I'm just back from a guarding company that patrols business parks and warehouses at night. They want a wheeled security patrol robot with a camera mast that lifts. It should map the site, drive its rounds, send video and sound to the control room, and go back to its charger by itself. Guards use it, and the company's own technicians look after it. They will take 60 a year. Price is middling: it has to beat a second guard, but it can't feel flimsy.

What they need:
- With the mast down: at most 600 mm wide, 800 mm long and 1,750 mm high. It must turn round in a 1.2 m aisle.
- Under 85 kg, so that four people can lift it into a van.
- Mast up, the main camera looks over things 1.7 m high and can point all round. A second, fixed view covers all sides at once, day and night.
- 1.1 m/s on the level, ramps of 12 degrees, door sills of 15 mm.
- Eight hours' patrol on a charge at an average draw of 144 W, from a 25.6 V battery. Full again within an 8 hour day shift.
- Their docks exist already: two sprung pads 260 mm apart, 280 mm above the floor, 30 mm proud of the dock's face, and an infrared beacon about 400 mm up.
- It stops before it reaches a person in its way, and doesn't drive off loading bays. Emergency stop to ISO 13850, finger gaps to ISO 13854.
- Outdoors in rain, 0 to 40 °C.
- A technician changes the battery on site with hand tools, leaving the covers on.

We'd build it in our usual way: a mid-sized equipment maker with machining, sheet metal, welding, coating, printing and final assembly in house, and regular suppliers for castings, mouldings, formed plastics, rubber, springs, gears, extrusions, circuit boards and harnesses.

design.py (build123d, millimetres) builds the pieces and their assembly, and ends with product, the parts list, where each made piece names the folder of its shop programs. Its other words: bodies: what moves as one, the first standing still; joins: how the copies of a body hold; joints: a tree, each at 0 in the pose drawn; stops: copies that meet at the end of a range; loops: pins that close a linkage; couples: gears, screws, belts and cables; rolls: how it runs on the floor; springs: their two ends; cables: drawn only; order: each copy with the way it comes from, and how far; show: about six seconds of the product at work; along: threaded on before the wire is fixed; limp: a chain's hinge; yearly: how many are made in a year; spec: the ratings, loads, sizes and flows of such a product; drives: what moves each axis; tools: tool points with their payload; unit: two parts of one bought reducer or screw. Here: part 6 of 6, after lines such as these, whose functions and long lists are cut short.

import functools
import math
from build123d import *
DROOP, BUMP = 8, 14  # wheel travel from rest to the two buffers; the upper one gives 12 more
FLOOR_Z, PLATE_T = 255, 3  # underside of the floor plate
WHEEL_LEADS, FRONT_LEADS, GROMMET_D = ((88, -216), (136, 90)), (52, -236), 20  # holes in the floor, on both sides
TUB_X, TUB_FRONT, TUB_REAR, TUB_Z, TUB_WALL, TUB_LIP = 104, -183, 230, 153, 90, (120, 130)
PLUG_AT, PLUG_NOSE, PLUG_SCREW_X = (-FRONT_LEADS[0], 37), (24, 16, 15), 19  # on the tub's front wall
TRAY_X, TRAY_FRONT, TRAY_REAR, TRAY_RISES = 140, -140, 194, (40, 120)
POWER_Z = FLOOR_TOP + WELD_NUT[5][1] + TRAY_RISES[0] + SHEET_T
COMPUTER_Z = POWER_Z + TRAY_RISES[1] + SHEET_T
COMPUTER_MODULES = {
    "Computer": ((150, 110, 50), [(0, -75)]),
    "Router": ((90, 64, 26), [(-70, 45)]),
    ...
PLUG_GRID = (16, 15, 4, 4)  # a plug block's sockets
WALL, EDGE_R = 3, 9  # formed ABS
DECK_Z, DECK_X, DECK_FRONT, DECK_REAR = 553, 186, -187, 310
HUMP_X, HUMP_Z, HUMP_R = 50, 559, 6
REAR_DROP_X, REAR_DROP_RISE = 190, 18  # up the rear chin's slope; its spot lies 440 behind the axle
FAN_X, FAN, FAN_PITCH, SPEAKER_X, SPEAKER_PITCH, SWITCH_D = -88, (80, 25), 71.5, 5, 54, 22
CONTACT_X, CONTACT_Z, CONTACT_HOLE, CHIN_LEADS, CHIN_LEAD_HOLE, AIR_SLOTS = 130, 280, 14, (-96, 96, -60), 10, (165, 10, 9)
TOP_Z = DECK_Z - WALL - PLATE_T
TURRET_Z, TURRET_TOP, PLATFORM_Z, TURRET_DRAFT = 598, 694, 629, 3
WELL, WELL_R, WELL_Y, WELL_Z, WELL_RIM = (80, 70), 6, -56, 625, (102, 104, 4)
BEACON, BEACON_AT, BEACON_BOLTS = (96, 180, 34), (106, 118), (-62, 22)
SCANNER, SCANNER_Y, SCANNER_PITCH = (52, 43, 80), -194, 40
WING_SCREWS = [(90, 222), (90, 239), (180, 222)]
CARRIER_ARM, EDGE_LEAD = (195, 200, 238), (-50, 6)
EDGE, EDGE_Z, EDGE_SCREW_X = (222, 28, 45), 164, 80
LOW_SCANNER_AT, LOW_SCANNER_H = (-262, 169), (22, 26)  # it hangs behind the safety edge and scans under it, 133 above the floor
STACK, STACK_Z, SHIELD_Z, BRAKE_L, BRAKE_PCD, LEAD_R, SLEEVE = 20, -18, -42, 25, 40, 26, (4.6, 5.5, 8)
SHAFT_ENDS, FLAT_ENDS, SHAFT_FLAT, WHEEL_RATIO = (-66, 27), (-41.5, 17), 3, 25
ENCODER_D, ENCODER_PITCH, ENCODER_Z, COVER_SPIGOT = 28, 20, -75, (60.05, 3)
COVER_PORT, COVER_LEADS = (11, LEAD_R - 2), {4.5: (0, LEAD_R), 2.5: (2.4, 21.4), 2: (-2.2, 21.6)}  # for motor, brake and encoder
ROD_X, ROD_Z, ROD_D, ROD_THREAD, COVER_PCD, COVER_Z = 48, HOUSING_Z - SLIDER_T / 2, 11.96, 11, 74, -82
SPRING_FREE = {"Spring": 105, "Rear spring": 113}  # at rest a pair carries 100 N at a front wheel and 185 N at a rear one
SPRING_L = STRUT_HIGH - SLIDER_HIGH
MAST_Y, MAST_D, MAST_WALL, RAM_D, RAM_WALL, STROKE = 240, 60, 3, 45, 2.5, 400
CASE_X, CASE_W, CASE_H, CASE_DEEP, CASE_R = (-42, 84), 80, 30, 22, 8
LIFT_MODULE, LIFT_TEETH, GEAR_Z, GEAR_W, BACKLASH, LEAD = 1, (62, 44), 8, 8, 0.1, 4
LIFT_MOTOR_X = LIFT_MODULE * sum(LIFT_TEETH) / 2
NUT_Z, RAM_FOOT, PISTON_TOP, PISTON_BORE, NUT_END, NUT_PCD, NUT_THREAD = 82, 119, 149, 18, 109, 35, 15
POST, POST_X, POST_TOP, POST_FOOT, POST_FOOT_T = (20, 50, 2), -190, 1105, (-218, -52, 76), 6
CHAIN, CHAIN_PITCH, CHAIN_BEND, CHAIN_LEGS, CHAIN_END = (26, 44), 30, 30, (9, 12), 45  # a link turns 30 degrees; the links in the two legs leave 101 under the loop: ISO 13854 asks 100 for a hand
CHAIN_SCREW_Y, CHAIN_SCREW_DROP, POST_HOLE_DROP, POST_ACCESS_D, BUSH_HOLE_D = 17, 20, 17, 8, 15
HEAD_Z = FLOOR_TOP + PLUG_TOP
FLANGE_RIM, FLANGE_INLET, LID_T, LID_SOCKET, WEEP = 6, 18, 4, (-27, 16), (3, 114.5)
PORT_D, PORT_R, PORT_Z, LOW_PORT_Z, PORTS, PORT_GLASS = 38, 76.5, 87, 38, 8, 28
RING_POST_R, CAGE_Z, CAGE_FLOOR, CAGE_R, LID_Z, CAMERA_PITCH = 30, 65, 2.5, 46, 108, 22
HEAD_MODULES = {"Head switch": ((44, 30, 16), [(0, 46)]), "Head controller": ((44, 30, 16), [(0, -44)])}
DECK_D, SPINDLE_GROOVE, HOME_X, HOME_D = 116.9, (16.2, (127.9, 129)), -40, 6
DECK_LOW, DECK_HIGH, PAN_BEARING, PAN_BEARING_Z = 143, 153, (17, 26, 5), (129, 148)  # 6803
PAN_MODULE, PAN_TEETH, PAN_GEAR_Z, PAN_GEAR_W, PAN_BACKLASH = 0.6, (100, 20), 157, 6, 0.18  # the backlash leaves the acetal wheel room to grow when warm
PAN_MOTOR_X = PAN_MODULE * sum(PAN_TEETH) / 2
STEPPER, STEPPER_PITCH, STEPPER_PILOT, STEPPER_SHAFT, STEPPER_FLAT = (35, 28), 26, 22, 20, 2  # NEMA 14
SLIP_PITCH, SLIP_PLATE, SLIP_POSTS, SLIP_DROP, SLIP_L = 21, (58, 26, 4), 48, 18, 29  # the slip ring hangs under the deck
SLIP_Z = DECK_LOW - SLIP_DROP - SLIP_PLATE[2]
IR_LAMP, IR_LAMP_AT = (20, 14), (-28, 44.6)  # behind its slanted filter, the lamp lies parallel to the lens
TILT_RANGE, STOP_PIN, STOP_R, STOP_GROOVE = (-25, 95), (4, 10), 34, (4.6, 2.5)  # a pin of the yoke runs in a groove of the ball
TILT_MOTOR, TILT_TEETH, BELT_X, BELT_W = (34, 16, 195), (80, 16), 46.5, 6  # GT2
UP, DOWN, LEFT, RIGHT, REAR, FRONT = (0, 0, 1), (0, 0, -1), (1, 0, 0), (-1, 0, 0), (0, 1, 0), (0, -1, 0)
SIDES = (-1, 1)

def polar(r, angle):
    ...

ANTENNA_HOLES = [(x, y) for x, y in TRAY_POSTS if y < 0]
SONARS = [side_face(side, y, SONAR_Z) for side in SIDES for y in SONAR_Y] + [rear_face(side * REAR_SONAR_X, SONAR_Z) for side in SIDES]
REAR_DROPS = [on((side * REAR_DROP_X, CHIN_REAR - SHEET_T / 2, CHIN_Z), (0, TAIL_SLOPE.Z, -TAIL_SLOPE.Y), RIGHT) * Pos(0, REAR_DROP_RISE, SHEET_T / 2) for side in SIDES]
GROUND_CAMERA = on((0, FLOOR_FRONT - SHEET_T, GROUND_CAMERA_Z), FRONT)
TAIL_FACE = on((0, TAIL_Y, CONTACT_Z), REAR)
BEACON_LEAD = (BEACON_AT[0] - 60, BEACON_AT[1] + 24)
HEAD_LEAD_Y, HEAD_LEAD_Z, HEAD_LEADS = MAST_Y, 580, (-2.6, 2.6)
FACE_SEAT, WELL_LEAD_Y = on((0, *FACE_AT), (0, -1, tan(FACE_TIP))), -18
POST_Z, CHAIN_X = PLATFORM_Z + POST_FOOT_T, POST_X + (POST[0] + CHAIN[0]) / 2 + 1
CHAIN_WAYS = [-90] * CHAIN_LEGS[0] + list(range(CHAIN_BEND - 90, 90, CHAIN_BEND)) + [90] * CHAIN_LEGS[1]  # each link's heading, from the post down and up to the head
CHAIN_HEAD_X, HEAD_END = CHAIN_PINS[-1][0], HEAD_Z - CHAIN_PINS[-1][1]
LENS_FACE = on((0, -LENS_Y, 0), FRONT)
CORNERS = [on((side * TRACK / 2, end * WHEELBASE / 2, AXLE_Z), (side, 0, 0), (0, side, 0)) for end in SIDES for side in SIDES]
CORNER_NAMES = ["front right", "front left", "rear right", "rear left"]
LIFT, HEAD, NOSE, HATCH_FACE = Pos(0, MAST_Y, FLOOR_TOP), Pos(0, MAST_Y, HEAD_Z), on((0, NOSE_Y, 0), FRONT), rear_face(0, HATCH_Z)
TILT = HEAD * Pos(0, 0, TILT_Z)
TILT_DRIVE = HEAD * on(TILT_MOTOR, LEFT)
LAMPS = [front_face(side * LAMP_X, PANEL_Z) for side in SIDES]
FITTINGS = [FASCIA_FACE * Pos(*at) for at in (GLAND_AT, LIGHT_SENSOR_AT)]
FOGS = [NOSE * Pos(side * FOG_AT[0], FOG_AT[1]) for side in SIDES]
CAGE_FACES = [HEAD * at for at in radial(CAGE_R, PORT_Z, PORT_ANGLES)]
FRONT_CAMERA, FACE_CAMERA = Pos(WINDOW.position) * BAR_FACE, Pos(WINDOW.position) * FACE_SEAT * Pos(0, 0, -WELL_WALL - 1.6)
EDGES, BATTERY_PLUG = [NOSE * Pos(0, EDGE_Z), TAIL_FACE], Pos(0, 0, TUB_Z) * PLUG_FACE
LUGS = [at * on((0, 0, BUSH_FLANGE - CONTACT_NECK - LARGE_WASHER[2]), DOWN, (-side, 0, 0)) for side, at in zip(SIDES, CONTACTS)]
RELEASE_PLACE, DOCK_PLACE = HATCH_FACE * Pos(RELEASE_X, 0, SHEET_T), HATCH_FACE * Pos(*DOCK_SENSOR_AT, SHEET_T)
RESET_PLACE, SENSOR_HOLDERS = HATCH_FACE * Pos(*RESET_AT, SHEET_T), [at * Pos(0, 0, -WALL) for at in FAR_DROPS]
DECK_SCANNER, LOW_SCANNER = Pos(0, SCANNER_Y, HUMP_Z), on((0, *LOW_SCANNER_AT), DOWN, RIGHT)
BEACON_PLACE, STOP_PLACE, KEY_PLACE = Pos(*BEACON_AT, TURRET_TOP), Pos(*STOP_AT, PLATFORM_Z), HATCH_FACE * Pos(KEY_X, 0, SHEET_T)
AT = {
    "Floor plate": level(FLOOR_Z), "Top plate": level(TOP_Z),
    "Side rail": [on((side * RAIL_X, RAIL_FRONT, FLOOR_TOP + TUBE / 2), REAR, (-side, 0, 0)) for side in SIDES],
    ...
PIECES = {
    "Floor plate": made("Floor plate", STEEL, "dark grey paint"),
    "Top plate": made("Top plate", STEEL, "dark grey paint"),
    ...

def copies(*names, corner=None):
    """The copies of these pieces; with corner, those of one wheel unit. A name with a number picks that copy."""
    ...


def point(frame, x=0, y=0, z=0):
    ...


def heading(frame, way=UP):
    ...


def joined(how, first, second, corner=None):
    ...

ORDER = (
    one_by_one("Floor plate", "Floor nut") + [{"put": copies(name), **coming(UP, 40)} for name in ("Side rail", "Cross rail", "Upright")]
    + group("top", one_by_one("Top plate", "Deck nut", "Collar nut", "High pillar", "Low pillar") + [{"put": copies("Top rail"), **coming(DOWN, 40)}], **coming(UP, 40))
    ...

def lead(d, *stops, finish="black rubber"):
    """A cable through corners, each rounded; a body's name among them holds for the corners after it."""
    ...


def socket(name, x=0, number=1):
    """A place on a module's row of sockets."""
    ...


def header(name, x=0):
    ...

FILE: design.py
def plug(side, k):
    """One of the sixteen sockets of the right or the left plug block, counted from its front row's outer end."""
    across, along, columns, rows = PLUG_GRID
    return point(AT["Plug block"][side > 0], side * across * ((columns - 1) / 2 - k % columns), along * (k // columns - (rows - 1) / 2), COMPUTER_MODULES["Plug block"][0][2] - 4)


def over(at, z):
    return (at[0], at[1], z)


LINKS = [f"chain {k + 1}" for k in range(len(CHAIN_WAYS))]
LOW_RUN, HIGH_RUN, TURRET_RUN, RING_RUN = COMPUTER_Z - 24, TOP_Z - 40, HEAD_LEAD_Z, HEAD_Z + 48  # heights at which the harness runs


def link(d, start, end, z, **look):
    return lead(d, start, over(start, z), over(end, z), end, **look)


def riser(d, low, high, x, y, **look):
    """From the power tray round the edge of the computer tray."""
    return lead(d, low, over(low, LOW_RUN), (x, y, LOW_RUN), (x, y, HIGH_RUN), over(high, HIGH_RUN), high, **look)


def loom(d, side, x, *rest):
    """Out of a plug block's front face, and on at the harness's height."""
    start = point(AT["Plug block"][side > 0], x, -COMPUTER_MODULES["Plug block"][0][1] / 2, 7)
    bend = (start[0], start[1] - 22, start[2])
    return lead(d, start, bend, over(bend, HIGH_RUN), over(rest[0], HIGH_RUN), *rest)


def down_to(end, x, y):
    """Round the edge of the computer tray to a socket on the power tray."""
    return [(x, y, LOW_RUN), over(end, LOW_RUN), end]


def from_turret(x, y, end):
    """Down through the deck to a plug block."""
    return [(x, y, TURRET_RUN), (x, y, HIGH_RUN), over(end, HIGH_RUN), end]


def wheel_leads(k):
    """They hang in a loop, clear of the battery's tub, and rise through the floor."""
    side, at, body, (x, y) = SIDES[k % 2], CORNERS[k], f"{CORNER_NAMES[k]} slider", WHEEL_LEADS[k // 2]
    motor, brake, encoder = COVER_LEADS.values()
    starts = ([(0, 22.5, STACK_Z - 6.5), (*motor, -30), (*motor, -104)], [(*brake, SHIELD_Z - BRAKE_L), (*brake, -97)],
              [(encoder[0], ENCODER_D / 2 - 0.2, ENCODER_Z + 0.8), (*encoder, ENCODER_Z + 0.8), (*encoder, -97)])
    out = []
    for d, spots, shift, pin in zip(COVER_LEADS, starts, (0, 4.2, -4), (44, 32, 24)):
        hole_at, beside, end = (side * x, y + shift), (side * (TRAY_X + 10), y + shift), socket("Drive controller", side * pin, k // 2 + 1)
        way = ([(side * 72, y - 22 + shift, 160), "chassis", over(hole_at, FLOOR_Z - 35), over(hole_at, LOW_RUN)] if k < 2 else
               [(side * 84, y + 45 + shift, 112), "chassis", over(hole_at, 125), over(hole_at, FLOOR_Z + 20), over(beside, POWER_Z), over(beside, LOW_RUN)])
        out.append(lead(d, body, *[point(at, *p) for p in spots], *way, over(end, LOW_RUN), end))
    return out


def nose_lead(d, start, side, shift, end, z=HIGH_RUN):
    """Up through a front wheel's grommet, beside its leads."""
    hole_at = (side * (WHEEL_LEADS[0][0] + shift[0]), WHEEL_LEADS[0][1] + shift[1])
    return lead(d, *start, over(hole_at, FLOOR_Z - 30), over(hole_at, z), over(end, z), end)


def head_lead(side, end):
    """Out of the plinth, up the post, through the chain and into the ring."""
    y, turn_z = MAST_Y + HEAD_LEADS[side > 0], POST_TOP - POST_HOLE_DROP
    cable = lead(4.4, *from_turret(-45 + 4 * side, 40, plug(-1, 2 + (side > 0)))[::-1], (-85 + 3 * side, y, TURRET_RUN), (POST_X - 3, y, TURRET_RUN), (POST_X - 3, y, turn_z),
                 (CHAIN_X + 2, y, turn_z), (CHAIN_X + 2, y, POST_TOP - CHAIN_END))
    cable["through"] += [[link, point(at, CHAIN_PITCH / 2, 0, MAST_Y - y), heading(at, LEFT)] for link, at in zip(LINKS, AT["Chain link"])]
    cable["through"] += lead(4.4, "mast", (CHAIN_HEAD_X, y, HEAD_Z - 30), (CHAIN_HEAD_X, y, RING_RUN), over(end, RING_RUN), end)["through"]
    return cable


def ring_lead(k):
    end = socket("Head controller" if k % 2 else "Head switch", 4 * k - 14)
    inside = point(CAGE_FACES[k], 7, 0, 14 - CAGE_R)
    return lead(3, "mast", point(CAGE_FACES[k], 7), inside, over(inside, RING_RUN), over(end, RING_RUN), end)


def side_lead(d, start, inward, end, z=HIGH_RUN):
    return lead(d, start, inward, over(inward, z), over(end, z), end)


# Supply: battery 25.6 V 50 Ah with its protection board -> blind-mate plug -> 60 A slow main fuse in the fuse block. The key switch wakes the pack through two signal cores
#   of its lead; the charging contacts feed it at 10 A through the block's diode and a 15 A fuse, and are dead off the dock.
# Gauge: the pack's coulomb counter, set anew by each full charge, reports on CAN through three more pins of the plug. The robot turns home when the charge left is what
#   the way to the dock takes, plus 10%.
# Drive rail 25.6 V, 36 A rated, 92 A peak, in 10 mm2: fuse block -> two contactors in series -> drive fuse block, where each thinner lead is fused at its start.
#   40 A and 6 mm2 to each drive controller (two wheel motors of 8 A, 22 A peak, on three PTFE cores of 1.3 mm2, their encoders, which also commutate them, and their brakes);
#   7.5 A and 1.5 mm2 to the lift driver (lift motor 2.5 A, held to 600 N up and 100 N down; its encoder is absolute, and the end switch at the bottom checks it).
# Logic, 3 A fuse ahead of the contactors: all three drivers and their encoders, which so stay alive through any stop.
# Precharge: safety relay -> 15 ohm and diode -> 3 A way of the drive fuse block. 1.7 A at most fills the drivers' 5 mF to 95% in 0.3 s; the bus voltage contact then lets
#   the contactors close, on 1.3 V and some 50 A.
# Stop circuit, 5 A fuse: the safety relay reads the stop button, the reset button, both safety edges, both scanners, the six drop sensors, the contactors' mirror contacts
#   and, from the drive controllers, the speed and direction of each wheel, by which it chooses the scanners' fields.
#   The same fuse feeds both scanners and the six drop sensors, 0.55 A, from the relay's terminals, so that their outputs and field inputs have its 24 V level.
#   Emergency stop (stop button, or a wheel that runs faster than allowed or the barred way): contactors and precharge, safe torque off and enable, the four brake coils
#     (0.3 A each), and the pan and tilt motors go off, and stay off until the button is turned out and the reset button is pressed.
#   Protective stop (a field, an edge, a near or rear drop sensor): the drivers' quick stop, at 1.2 m/s2. Power and cameras stay on, and only the way toward what tripped is
#     barred: the robot may creep away from it, and drives on 2 s after it has cleared.
#   Fields, with 0.1 s to react: up to 1.25 m/s, 1000 ahead of the edge (a stop takes 776); up to 0.6 m/s, 400 (210); creeping at 0.2 m/s, 150 (37); turning on the spot,
#     50 round the nose's sweep of 406. Astern it only creeps, under the rear edge, sonars and drop sensors, and the fields are muted.
#   Drops: a far sensor that loses the floor, 950 ahead of the axle, brings it down to a creep within 760, so that it can still cross the crest of a ramp;
#     a near one, 220 ahead, or a rear one, 440 behind, then stops it within 37. After a start or a turn it creeps the first 730, which the far sensors have not swept.
# Brake release, 2 A fuse ahead of the contactors: while the release button is held, the four coils are fed past the relay, and the robot can be pushed. The pack keeps 5% for it;
#   24 V on the charging contacts works it too.
# The controllers' limits: 1.25 m/s ahead, 0.6 with the mast up or anything in a warning field of 1.5 m, 0.2 astern; 1.2 m/s2, a third of what would tip it.
#   Nose uphill, they keep that third by the inertial unit's pitch: speeding up ahead and slowing down astern lose 0.06 m/s2 a degree, to 0.3 on its steepest slope of 15 degrees.
#   Tight turns last at most 5 s in any 10. The mast starts down as soon as the deck scanner or the ring cameras see someone coming.
# 12 V rail, 15 A, behind a 10 A fuse: converter -> branch fuses. 5 A: computer 3 A (loudspeaker, inertial unit); 1 A: router 0.5 A (antennas); 3 A: front, face
#   and ground camera 0.55 A, by the plug blocks; 4 A: chassis board 3 A (headlamps, nose lamps, beacon, fan, light sensor; RS-485 to sonars and dock sensor; RS-232
#   to the computer; CAN to the three drivers, the safety relay and the pack); 2 A: head 1.6 A, and 2 A: its motors 1 A by way of the safety relay, both through the drag chain.
# Head: head switch -> ring cameras (the front one has the microphone); head controller -> ring lamps; both by the pan socket -> pan motor, home sensor and slip ring.
#   15 of the slip ring's 18 ways: zoom block 6, tilt motor 4, tilt sensor 3, infrared lamp 2.
# Power: 69 W always on the 12 V side, 25 W for steppers and stop circuit, 12 W for beacon and infrared lamps; while it rolls, 37 W for the drives (7 W of it for the brakes,
#   on their economisers) and 18 W for the white lamps. A night's patrol, rolling 70% of the time, takes 144 W, which 90% of the pack gives for 8 hours.
# The red leads are flat twin cables with their return, drawn round; plugs and cable ties are left out
RED = {"finish": "red rubber"}
CABLES = [
    lead(10, point(BATTERY_PLUG, z=PLUG_NOSE[2]), *[(PLUG_AT[0], FRONT_LEADS[1] + 2, z) for z in (TUB_Z + PLUG_AT[1], HIGH_RUN)], over(socket("Fuse block", -13), HIGH_RUN),
         socket("Fuse block", -13), **RED),
    lead(3, point(BATTERY_PLUG, 9, 0, PLUG_NOSE[2]), (PLUG_AT[0] + 9, FRONT_LEADS[1] - 5, TUB_Z + PLUG_AT[1]), *[(PLUG_AT[0], FRONT_LEADS[1] - 5, z) for z in (FLOOR_Z - 25, LOW_RUN - 12)],
         over(socket("Safety relay", 30), LOW_RUN - 12), socket("Safety relay", 30)),  # the pack's gauge, at the end of the CAN bus
    riser(10, socket("Contactor", -12), socket("Fuse block", -25), -190, 70, **RED), link(10, socket("Contactor", 2), socket("Contactor", -8, 2), LOW_RUN, **RED),
    link(10, socket("Contactor", 6, 2), socket("Drive fuse block", -13), LOW_RUN, **RED),
    *[link(7, socket("Drive fuse block", x), socket("Drive controller", -10, n), LOW_RUN, **RED) for n, x in ((1, -4), (2, 4))],
    link(4, socket("Drive fuse block", 11), socket("Lift driver", -10), LOW_RUN, **RED),
    link(4, socket("Safety relay", -52), socket("Precharge unit", -10), LOW_RUN, **RED), link(3, socket("Precharge unit", 10), socket("Drive fuse block", 16), LOW_RUN, **RED),
    riser(3, socket("Lift driver", 13), socket("Fuse block", 0), 160, 80, **RED), link(3, socket("Lift driver", 0), socket("Drive controller", 49, 2), LOW_RUN, **RED),
    link(3, socket("Drive controller", -49, 2), socket("Drive controller", -49, 1), LOW_RUN, **RED),  # the drivers' logic supply
    riser(5, socket("Converter", -25), socket("Fuse block", 6), 160, 50, **RED), riser(4, socket("Safety relay", -46), socket("Fuse block", 11), -160, 140, **RED),
    riser(5, socket("Converter", 20), socket("Branch fuse block", 22), 170, 20, **RED),
    *[link(d, socket("Branch fuse block", x), end, HIGH_RUN, **RED) for d, x, end in ((4, 14, header("supply")), (4, 6, socket("Computer", 60)), (3, -2, socket("Router", 36)))],
    loom(5, 1, 28, socket("Branch fuse block", -12)), loom(4, -1, -28, socket("Fuse block", 16)),
    *[link(3, socket("Safety relay", x), end, LOW_RUN) for x, end in (
        (-40, socket("Contactor", 14)), (-35, socket("Contactor", -16, 2)), (20, socket("Lift driver", -14)),
        (-5, socket("Drive controller", -18, 1)), (0, socket("Drive controller", -18, 2)),  # safe torque off, quick stop and the brakes' supply
        (5, socket("Drive controller", 5, 1)), (10, socket("Drive controller", 5, 2)),  # the wheels' speed and direction
        (25, socket("Lift driver", 6.5)))],  # CAN
    *[loom(6, side, x, *down_to(socket("Safety relay", pin), side * 175, 100)) for side, x, pin in ((-1, -20, -28), (1, 20, 36))],  # buttons; supply and signals of scanners and far drop sensors
    *[loom(3, -1, x, *down_to(socket("Drive controller", 17, n), -160, y)) for n, x, y in ((1, -13, -40), (2, -8, 60))],
    link(3, socket("Drive controller", 0, 1), socket("Drive controller", 0, 2), LOW_RUN), link(3, socket("Drive controller", 10, 2), socket("Lift driver", -4), LOW_RUN),
    riser(3, socket("Drive controller", 10, 1), header("CAN"), 160, -30),
    link(4, socket("Computer", -60), socket("Router", -28), HIGH_RUN), link(3, socket("Computer", -45), socket("Inertial unit"), HIGH_RUN),
    link(3, socket("Computer", 45), header("computer"), HIGH_RUN),
    lead(6, *[(x, COMPUTER_MODULES["Plug block"][1][0][1] - 15, COMPUTER_Z + 7) for x in (-50, 50)]),
    loom(6, -1, 5, socket("Router", -10)), loom(3, -1, 14, socket("Computer", -30)), *[loom(2.5, -1, 22 + 3 * side, socket("Router", 24 + 3 * side)) for side in SIDES],
    *[loom(3, 1, 9 * k - 25, header(name)) for k, name in enumerate(("headlamps", "sonars", "beacon", "light sensor", "fan"))],
    *[cable for k in range(4) for cable in wheel_leads(k)],
    lead(5, (LIFT_MOTOR_X, MAST_Y - 18, LOW_RUN), (LIFT_MOTOR_X, 150, LOW_RUN), over(socket("Lift driver", 4), LOW_RUN), socket("Lift driver", 4)),
    lead(2, point(AT["End switch"][0], 0, 10, 3), point(AT["End switch"][0], 0, 22, 3), (90, 272, LOW_RUN + 10), (90, 150, LOW_RUN - 5), over(socket("Lift driver", 9), LOW_RUN - 5),
         socket("Lift driver", 9)),
    nose_lead(3, [point(EDGES[0], EDGE_LEAD[0]), (EDGE_LEAD[0], -270, EDGE_Z)], -1, (-4.5, 0), socket("Safety relay", -21), LOW_RUN),

    lead(4, point(TAIL_FACE, CHIN_LEADS[2]), *[(CHIN_LEADS[2], 250, z) for z in (CONTACT_Z, LOW_RUN)], (CHIN_LEADS[2], 190, LOW_RUN), over(socket("Safety relay", -16), LOW_RUN),
         socket("Safety relay", -16)),
    lead(5, point(LOW_SCANNER, -SCANNER[0] / 2, -14, 10), point(LOW_SCANNER, -FRONT_LEADS[0], -14, 10), (FRONT_LEADS[0], LOW_SCANNER_AT[0] - 14, FLOOR_Z - 55), (*FRONT_LEADS, FLOOR_Z - 25),
         (*FRONT_LEADS, HIGH_RUN), over(plug(1, 3), HIGH_RUN), plug(1, 3)),
    *[nose_lead(3, [point(at, z=8), point(at, z=-8), (side * 133, -284, 225), (side * 92, -250, 225)], side, (4.5, 0), header("nose lamps", side)) for side, at in zip(SIDES, FOGS)],
    *[nose_lead(2, [point(at), point(at, z=-5), *[point(NOSE, side * 170, *p) for p in ((225, 4), (246, 4), (246, -12), (219, -12))], (side * 92, -254, 219)], side, (3.6, -4),
                socket("Safety relay", pin), LOW_RUN - 6) for side, pin, at in zip(SIDES, (-12, 42), AT["Drop sensor"])],
    *[lead(3, point(at, z=-11), point(at, z=-45), over(point(at, z=-45), LOW_RUN), (side * REAR_DROP_X, 180, LOW_RUN), over(end, LOW_RUN), end)
      for side, at, end in zip(SIDES, REAR_DROPS, (socket("Safety relay", -9), socket("Safety relay", 48)))],
    *[lead(4, point(at, 18, 0, 2.5), (x, *point(at, z=2.5)[1:]), (x, 255, CONTACT_Z), (x, 245, 330), (side * 150, 195, LOW_RUN), (side * 150, 195, HIGH_RUN), (side * 45 - 65, 195, HIGH_RUN),
           over(socket("Fuse block", 24 + 3 * side), HIGH_RUN), socket("Fuse block", 24 + 3 * side), finish=colour)
      for side, at, x, colour in zip(SIDES, LUGS, CHIN_LEADS, ("black rubber", "red rubber"))],
    side_lead(3, point(GROUND_CAMERA), point(GROUND_CAMERA, z=-30), plug(1, 13)),
    # the leads of shell, turret, hatch and head end on the plug blocks
    *[side_lead(3, point(at, z=-27), point(at, z=-60), plug(side, 0)) for side, at in zip(SIDES, LAMPS)],
    *[side_lead(2, point(at), point(at, z=-30), plug(side, 12)) for side, at in zip(SIDES, AT["Far drop sensor"])],
    *[lead(3, point(at, z=-WALL - 14), point(at, z=-35), over(point(at, z=-35), HIGH_RUN - 20), *[(side * 135, y, HIGH_RUN - 20) for y in way], over(plug(side, k), HIGH_RUN - 20), plug(side, k))
      for at, (side, k, way) in zip(SONARS, [(side, *run) for side in SIDES for run in ((4, [-215]), (8, [265]))] + [(side, 9, [275]) for side in SIDES])],
    *[lead(2.5, point(at, side * 18.5, 8, 5), (x, y, DECK_Z + 8), (x, y, HIGH_RUN), over(plug(side, 1), HIGH_RUN), plug(side, 1)) for side, at, (x, y) in zip(SIDES, AT["Antenna"], ANTENNA_HOLES)],
    lead(5, point(DECK_SCANNER, -SCANNER[0] / 2, 8, 14), (-46, -184, HUMP_Z + 14), point(FITTINGS[0], z=38), point(FITTINGS[0], z=-26), (-40, -20, TURRET_RUN + 20),
         *from_turret(-40, -20, plug(-1, 5))[1:]),
    lead(2, point(FITTINGS[1], z=-8), point(FITTINGS[1], z=-11), (4, -96, 615), (4, -20, 610), *from_turret(4, -20, plug(1, 2))[1:]),
    lead(3, point(FRONT_CAMERA), point(FRONT_CAMERA, z=-12), point(FRONT_CAMERA, 0, -10, -12), *[(0, WELL_Y + WELL_LEAD_Y, z) for z in (WELL_Z + 6, TURRET_RUN)], *from_turret(-4, -10, plug(1, 7))),
    lead(3, point(FACE_CAMERA), point(FACE_CAMERA, z=-35), *from_turret(0, 8, plug(1, 6))[1:]),
    lead(3, point(BEACON_PLACE, -BEACON[0] / 2, 24, 6), (*BEACON_LEAD, TURRET_TOP + 14), (*BEACON_LEAD, TURRET_RUN + 10), *from_turret(50, 20, plug(1, 5))),
    lead(4, point(STOP_PLACE, z=-40), point(STOP_PLACE, z=-54), (45, 35, PLATFORM_Z - 54), *from_turret(45, 35, plug(-1, 6))[1:]),
    *[side_lead(3, point(at, z=-40), point(at, z=-52), plug(-1, k)) for at, k in ((KEY_PLACE, 14), (RELEASE_PLACE, 15), (RESET_PLACE, 13))],
    side_lead(3, point(AT["Fan"][0], 0, 0, FAN[1] - 2), point(AT["Fan"][0], 0, 0, 50), plug(1, 10)),
    lead(3, point(DOCK_PLACE, z=-11), point(DOCK_PLACE, z=-30), (40, 280, COMPUTER_Z), (40, 275, HIGH_RUN), (45, 230, HIGH_RUN), over(plug(1, 11), HIGH_RUN), plug(1, 11)),
    lead(3, point(AT["Speaker"][0], 20, 0, 25), point(AT["Speaker"][0], 36, 0, 25), (-42, 275, HIGH_RUN), (-45, 230, HIGH_RUN), over(plug(-1, 7), HIGH_RUN), plug(-1, 7)),
    head_lead(-1, socket("Head controller", -16)), head_lead(1, socket("Head switch", -16)),
    *[ring_lead(k) for k in range(PORTS)],
    lead(2, "mast", point(AT["Microphone"][0], z=-9), point(HEAD, -7, -14, LOW_PORT_Z), point(HEAD, -7, -14, PORT_Z), point(CAGE_FACES[0], -7)),
    lead(2, "mast", socket("Head controller", 17), over(socket("Head controller", 17), RING_RUN + 4), over(socket("Head switch", 14), RING_RUN + 4), socket("Head switch", 14)),
    *[lead(d, "mast", start, *[point(HEAD, x, y, SLIP_Z + rise) for x, y, rise in bends], point(AT["Pan socket"][0], *polar(8.5, way), SLIP_Z - LID_Z - LID_T)) for d, start, bends, way in (
        (2, point(HEAD, PAN_MOTOR_X - 8, -STEPPER[0] / 2, SLIP_Z), [(PAN_MOTOR_X - 8, -38, 0), (LID_SOCKET[0], -38, 0)], -90),
        (2, point(AT["Home sensor"][0]), [(HOME_X, 0, 7), (-46, -20, 1), (-34, -26, 0)], -105),
        (4, point(AT["Slip ring"][0], *polar(6.2, 140), -4.5), [(-19, 16, -3.5), (-14, 42, 2), (-40, 36, 2)], 110))],  # slack enough to set the camera down beside its base
    *[lead(d, "mast", point(AT["Pan socket"][0], 0, y, -12), point(HEAD, LID_SOCKET[0], y, PORT_Z), point(HEAD, -12, y, CAGE_Z + 12), point(HEAD, -12, y, 48), over(end, RING_RUN), end)
      for d, y, end in ((4, 2, socket("Head switch", 0)), (3, -2.5, socket("Head controller", 12)))],
    lead(2, "pan", point(AT["Slip ring rotor"][0], 0, -2, SLIP_L + 6), point(HEAD, 0, -2, 186), point(HEAD, -48, -20, 186), point(TILT, -48, -22, 0), point(TILT, -48, -14, 26),
         point(AT["Tilt sensor"][0], -HOME_D / 2, 0, 8.5)),
    lead(3, "pan", point(AT["Slip ring rotor"][0], 1.5, 1, SLIP_L + 6), point(HEAD, 1.5, 1, 176), point(HEAD, -8, TILT_MOTOR[1], TILT_MOTOR[2]), point(TILT_DRIVE, z=-STEPPER[1])),
    lead(2, "pan", point(AT["Slip ring rotor"][0], -2, 0.5, SLIP_L + 6), point(HEAD, -2, 0.5, 190), point(HEAD, -50, 0, 190), point(TILT, -50, 0, -36), point(TILT, -59.5, 0, -10),
         point(TILT, -59.5, 0, 0), "tilt", point(TILT, -22, 0, 0)),
    lead(2, "tilt", point(AT["Infrared lamp"][0], z=-IR_LAMP[1]), point(AT["Infrared lamp"][0], z=-IR_LAMP[1] - 12), point(TILT, 0, IR_LAMP_AT[0] + IR_LAMP[1] + 12, 23)),
]


def chain_bends(lift):
    """The angle at each pin: as the mast rises by two pitches, the bend moves back by one link."""
    start = CHAIN_LEGS[0] - lift / (2 * CHAIN_PITCH)
    share = lambda k: min(max(k - start, 0), 180 / CHAIN_BEND)
    return [CHAIN_BEND * (share(k + 1) - share(k)) for k in range(len(LINKS))]


def mast_move(lifts, pans, tilts, seconds):
    """The mast from one height to another, link by link; the chain's first pin and the one after its bend swing free."""
    free = (0, len(LINKS) - CHAIN_LEGS[1] + 1)
    steps = [*range(0, STROKE, 2 * CHAIN_PITCH), STROKE][::1 if lifts[1] > lifts[0] else -1]
    at = lambda ends, lift: round(ends[0] + (ends[1] - ends[0]) * (lift - lifts[0]) / (lifts[1] - lifts[0]), 1)
    return [{"move": {"lift": lift, "pan": at(pans, lift), "tilt": at(tilts, lift),
                      **{link: round(now - drawn, 2) for k, (link, now, drawn) in enumerate(zip(LINKS, chain_bends(lift), chain_bends(0))) if k not in free}},
             "seconds": round(seconds * abs(lift - before) / STROKE, 2), "steady": True} for before, lift in zip(steps, steps[1:])]


WHEELS = list(enumerate(CORNER_NAMES))
SPRUNG = ("Slider", "Slider bush", "Motor housing", "Housing screw", "Wheel stator", "End shield", "Lead sleeve", "Rotor bearing outer", "Wheel bearing inner", "Bearing spacer",
          "Wheel circlip", "Reducer case", "Reducer screw", "Case dowel", "Damper",
          "Brake", "Brake screw", "Brake cover", "Cover grommet", "Cover screw", "Encoder", "Encoder screw")
ROLLING = ("Hub", "Wheel bearing outer", "Hub seal", "Reducer output", "Drive cap", "Output dowel", "Output screw", "Cap screw", "Hub cap", "Rim half", "Rim screw", "Tyre")
SPINNING = ("Rotor shaft", "Wheel rotor", "Rotor bearing inner", "Reducer sun", "Brake disc", "Magnet holder", "Encoder magnet")

product = {
    "name": "Wheeled security patrol robot with lifting camera mast",
    "yearly": 60,
    "pieces": PIECES,
    "bodies": {
        "chassis": copies("Floor plate"),
        **{f"{name} {kind}": copies(*parts, corner=k) for k, name in WHEELS for kind, parts in (("slider", SPRUNG), ("wheel", ROLLING), ("rotor", SPINNING))},
        "lift screw": copies("Lead screw", "Screw bearing inner", "Screw collar", "Screw spacer", "Lift wheel", "Parallel key", "Wheel nut", "Screw steady", "Steady washer", "Steady screw"),
        "lift pinion": copies("Lift motor shaft", "Lift pinion", "Pinion set screw"),
        "mast": copies("Inner tube", "Piston", "Finger guard", "Lead nut", "Nut screw", "Piston screw", "Mast magnet", "Mast plug", "Plug pin", "Head flange", "Flange screw", *HEAD_MODULES,
                       "Head grommet", "Head vent plug", "Head module screw", "Moving chain end",
                       "Head chain screw", "Lower drum", "Upper drum", "Drum screw", "Lower ring post", "Upper ring post", "Camera cage", "Ring camera", "Ring lamp", "Camera screw",
                       "Port ring", "Port glass", "Microphone", "Pan socket", "Pan socket nut", "Slip ring plate", "Slip ring post", "Slip plate screw",
                       "Pan base", "Lid screw", "Slip ring", "Slip ring screw", "Pan deck", "Pan bearing outer", "Pan motor", "Pan motor screw", "Home sensor", "Base screw"),
        "pan pinion": copies("Pan motor shaft", "Pan pinion", "Pan set screw"),
        "pan": copies("Pan spindle", "Pan spacer", "Pan bearing inner", "Pan circlip", "Pan wheel", "Slip ring rotor", "Pan plate", "Spindle screw", "Home magnet", "Yoke", "Yoke screw", "Cheek",
                      "Cheek screw", "Tilt bearing outer", "Rotor sleeve", "Stop pin",
                      "Tilt motor", "Tilt motor screw", "Tilt belt", "Belt shoe", "Shoe screw", "Tilt sensor", "Spindle bush"),
        "tilt pulley": copies("Tilt motor shaft", "Motor pulley", "Pulley set screw"),
        **{body: [link] for body, link in zip(LINKS, copies("Chain link"))},
        "tilt": copies("Ball", "Ball back", "Back screw", "Zoom block", "Zoom screw", "Lens glass", "Lamp filter", "Infrared lamp", "Trunnion", "Tilt bearing inner", "Tilt pulley", "Tilt magnet"),
    },
    "joins": [
        # MAG welds in the frame and on the chain post; the nuts are projection welded
        *joined("weld", "Side rail", "Floor plate"), *joined("weld", "Cross rail", "Floor plate"), *joined("weld", "Floor nut", "Floor plate"), *joined("weld", "Chain post", "Post foot"),
        *[join for name in ("Upright", "Top rail", "High pillar", "Low pillar", "Deck nut", "Collar nut") for join in joined("weld", name, "Top plate")], ["Top rail-1", "Upright-3", "weld"],
        *[[upright, f"Side rail-{k % 2 + 1}", "weld"] for k, upright in enumerate(copies("Upright"))],
        *[[cross, side, "weld"] for cross in copies("Cross rail") for side in copies("Side rail")],
        *[join for first, second in (
            ("End shield", "Motor housing"), ("Lead sleeve", "End shield"), ("Rotor bearing inner", "Rotor shaft"), ("Wheel bearing outer", "Hub"), ("Hub seal", "Hub"),
            ("Hub cap", "Drive cap"), ("Slider bush", "Slider"), ("Power tray nut", "Power tray"), ("Computer tray nut", "Computer tray"), ("Ground camera nut", "Front chin"),
            ("Screw bearing outer", "Lift foot"), ("Wiper", "Top bush"), ("Lead bush", "Post foot"), ("Post plug", "Chain post"),
            ("Pan bearing outer", "Pan deck"), ("Spindle bush", "Pan plate"), ("Pan wheel", "Pan spindle"), ("Trunnion", "Ball"), ("Tilt pulley", "Trunnion-2"),
            ("Case dowel", "Reducer case"), ("Output dowel", "Reducer output"), ("Bump buffer", "Guide rod"), ("Rebound buffer", "Guide rod"), ("Stop pin", "Yoke"),
            ("Cover grommet", "Brake cover"), ("Chin grommet", "Rear chin"), ("Beacon grommet", "Turret"), ("Plinth grommet", "Plinth"), ("Post bush", "Chain post"),
            ("Rotor sleeve", "Slip ring rotor"), ("Rotor sleeve", "Pan spindle"), ("Vent plug", "Plinth"), ("Head grommet", "Head flange"), ("Head vent plug", "Head flange"),
            ("Rim half", "Tyre"),  # the rim screws squeeze the tyre between the halves
            ("Plug pin", "Mast plug"),  # a spring pin, drawn closed to its hole
            *[(insert, ("Right wing", "Left wing")[k // len(WING_SCREWS)]) for k, insert in enumerate(copies("Wing insert"))],  # melted in
        ) for join in joined("press", first, second)],
        *[join for first, second in (
            # retaining compound or epoxy
            ("Wheel stator", "Motor housing"), ("Wheel rotor", "Rotor shaft"), ("Magnet holder", "Rotor shaft"), ("Mast plug", "Inner tube"), ("Mast magnet", "Inner tube"),
            ("Nose rail", "Left wing"), ("Nose rail", "Right wing"), ("Home magnet", "Pan plate"), ("Tilt bearing outer", "Yoke"), ("Tilt magnet", "Ball"),
            ("Fender batten", "Fender"), ("Infrared lamp", "Ball"), ("Encoder magnet", "Magnet holder"),
            # solvent cement
            ("Front panel", "Shell"), ("Rub strip", "Shell"), ("Batten", "Shell"), ("Plinth", "Shell"),
            # sealant, which can be cut free
            ("Sonar", "Shell"), ("Window well", "Turret"), ("Pane", "Window well"), ("Home sensor", "Pan deck"), ("Tilt sensor", "Yoke"),
            ("Port ring-9", "Lower drum"), ("Microphone", "Port ring-9"), *[(ring, "Upper drum") for ring in copies("Port ring")[:PORTS]],
            *zip(copies("Port glass"), copies("Port ring")), ("Lens glass", "Ball"), ("Lamp filter", "Ball"), ("Drop sensor-1", "Right wing"), ("Drop sensor-2", "Left wing"),
            ("Sensor holder", "Shell"), ("Far drop sensor", "Sensor holder"), ("Deck coaming", "Shell"), ("Finger guard", "Mast plug"),
            # adhesive film
            ("Hem seal", "Shell"), ("Sill seal", "Floor plate"), ("Turret seal", "Plinth"), ("Inlet filter", "Rear chin"), ("Mast buffer", "Lift foot"),
            ("Battery pad", "Floor plate"), ("Turret trim", "Turret"), ("Antenna", "Shell"), ("Mast gasket", "Turret"), ("End switch", "Mast tube"),
            # closed by their makers
            ("Headlamp lens", "Headlamp"), ("Beacon body", "Beacon base"), ("Beacon red lens", "Beacon body"), ("Beacon blue lens", "Beacon body"),
        ) for join in joined("glue", first, second)],
    ],
    "joints": [
        *[joint for k, name in WHEELS for joint in (
            {"name": f"{name} spring", "type": "slide", "on": "chassis", "moves": f"{name} slider", "at": point(CORNERS[k], z=ROD_Z), "axis": UP, "range": [-DROOP, BUMP]},
            {"name": f"{name} wheel", "type": "hinge", "on": f"{name} slider", "moves": f"{name} wheel", "at": point(CORNERS[k]), "axis": LEFT},
            {"name": f"{name} rotor", "type": "hinge", "on": f"{name} slider", "moves": f"{name} rotor", "at": point(CORNERS[k]), "axis": LEFT})],
        {"name": "lift", "type": "slide", "on": "chassis", "moves": "mast", "at": point(LIFT, z=NUT_Z), "axis": UP, "range": [0, STROKE]},
        {"name": "lift screw", "type": "hinge", "on": "chassis", "moves": "lift screw", "at": point(LIFT, z=CASE_H), "axis": UP},
        {"name": "lift pinion", "type": "hinge", "on": "chassis", "moves": "lift pinion", "at": point(LIFT, LIFT_MOTOR_X, 0, CASE_H), "axis": UP},
        {"name": "pan", "type": "hinge", "on": "mast", "moves": "pan", "at": point(HEAD, z=DECK_LOW), "axis": UP},
        {"name": "pan pinion", "type": "hinge", "on": "mast", "moves": "pan pinion", "at": point(HEAD, PAN_MOTOR_X, 0, DECK_LOW), "axis": UP},
        {"name": "tilt", "type": "hinge", "on": "pan", "moves": "tilt", "at": point(TILT), "axis": RIGHT, "range": list(TILT_RANGE)},
        {"name": "tilt pulley", "type": "hinge", "on": "pan", "moves": "tilt pulley", "at": point(TILT_DRIVE), "axis": RIGHT},
        *[{"name": link, "type": "hinge", "on": before, "moves": link, "at": point(at), "axis": FRONT, "range": [-bend - 1, CHAIN_BEND + 1 - bend], "limp": True}
          for before, link, at, bend in zip(["chassis"] + LINKS, LINKS, AT["Chain link"], chain_bends(0))],
    ],
    "loops": [{"between": [LINKS[-1], "mast"], "at": point(AT["Moving chain end"][0]), "axis": FRONT}],
    "stops": [
        *[{"joint": f"{name} spring", "at": at, "between": copies("Slider", other, corner=k)} for k, name in WHEELS for at, other in ((-DROOP, "Rebound buffer-1"), (BUMP, "Bump buffer-1"))],
        *[{"joint": "tilt", "at": at, "between": copies("Ball", "Stop pin")} for at in TILT_RANGE],
        {"joint": "lift", "at": 0, "between": copies("Lead nut", "Mast buffer")}, {"joint": "lift", "at": STROKE, "between": copies("Piston", "Screw steady")},
    ],
    "couples": [
        *[{"follows": f"{name} rotor", "drive": f"{name} wheel", "ratio": WHEEL_RATIO, "between": copies("Reducer sun", "Reducer output", corner=k), "unit": True} for k, name in WHEELS],
        {"follows": "lift screw", "drive": "lift", "ratio": -360 / LEAD, "between": copies("Lead screw", "Lead nut"), "unit": True},
        {"follows": "lift pinion", "drive": "lift screw", "ratio": -LIFT_TEETH[0] / LIFT_TEETH[1], "between": copies("Lift pinion", "Lift wheel")},
        {"follows": "pan pinion", "drive": "pan", "ratio": -PAN_TEETH[0] / PAN_TEETH[1], "between": copies("Pan pinion", "Pan wheel")},
        {"follows": "tilt pulley", "drive": "tilt", "between": copies("Motor pulley", "Tilt pulley"), "belt": "Tilt belt-1"},
    ],
    "drives": [
        *[{"joint": f"{name} wheel", "by": copies("Wheel stator", "Wheel rotor", corner=k), "rated": 12, "peak": 30, "speed": 720, "brake": True} for k, name in WHEELS],
        {"joint": "lift", "by": copies("Lift motor", "Lift motor shaft"), "rated": 400, "peak": 600, "speed": 20},
        {"joint": "pan", "by": copies("Pan motor", "Pan motor shaft"), "rated": 0.5, "peak": 0.65, "speed": 60},
        {"joint": "tilt", "by": copies("Tilt motor", "Tilt motor shaft"), "rated": 0.5, "peak": 0.65, "speed": 40},
    ],
    "tools": [{"on": "Ball-1", "at": point(TILT * LENS_FACE), "payload_kg": 0}],
    "rolls": {"along": FRONT, "wheels": [[f"{name} wheel", f"Tyre-{k + 1}"] for k, name in WHEELS]},
    "springs": [{"copy": copy, "from": [f"{CORNER_NAMES[k // 2]} slider", point(at)], "to": ["chassis", point(at, z=SPRING_L)]}
                for k, (copy, at) in enumerate(zip(copies(*SPRING_FREE), AT["Spring"] + AT["Rear spring"]))],
    "cables": CABLES,
    "order": ORDER,
    "show": [{"move": {"roll": 500, "pan": 40}, "seconds": 1.5}, *mast_move((0, STROKE), (40, -50), (0, -15), 2), {"light": True, "seconds": 0.3},
             {"move": {"pan": 180, "tilt": 60}, "seconds": 1.2}, *mast_move((STROKE, 0), (180, 0), (60, 0), 1.6), {"move": {"roll": 0}, "seconds": 1}],
    "spec": {"grams": 73000, "size": [498, 706, 1556], "volts": 25.6, "watts": 144, "run_hours": 8},
}
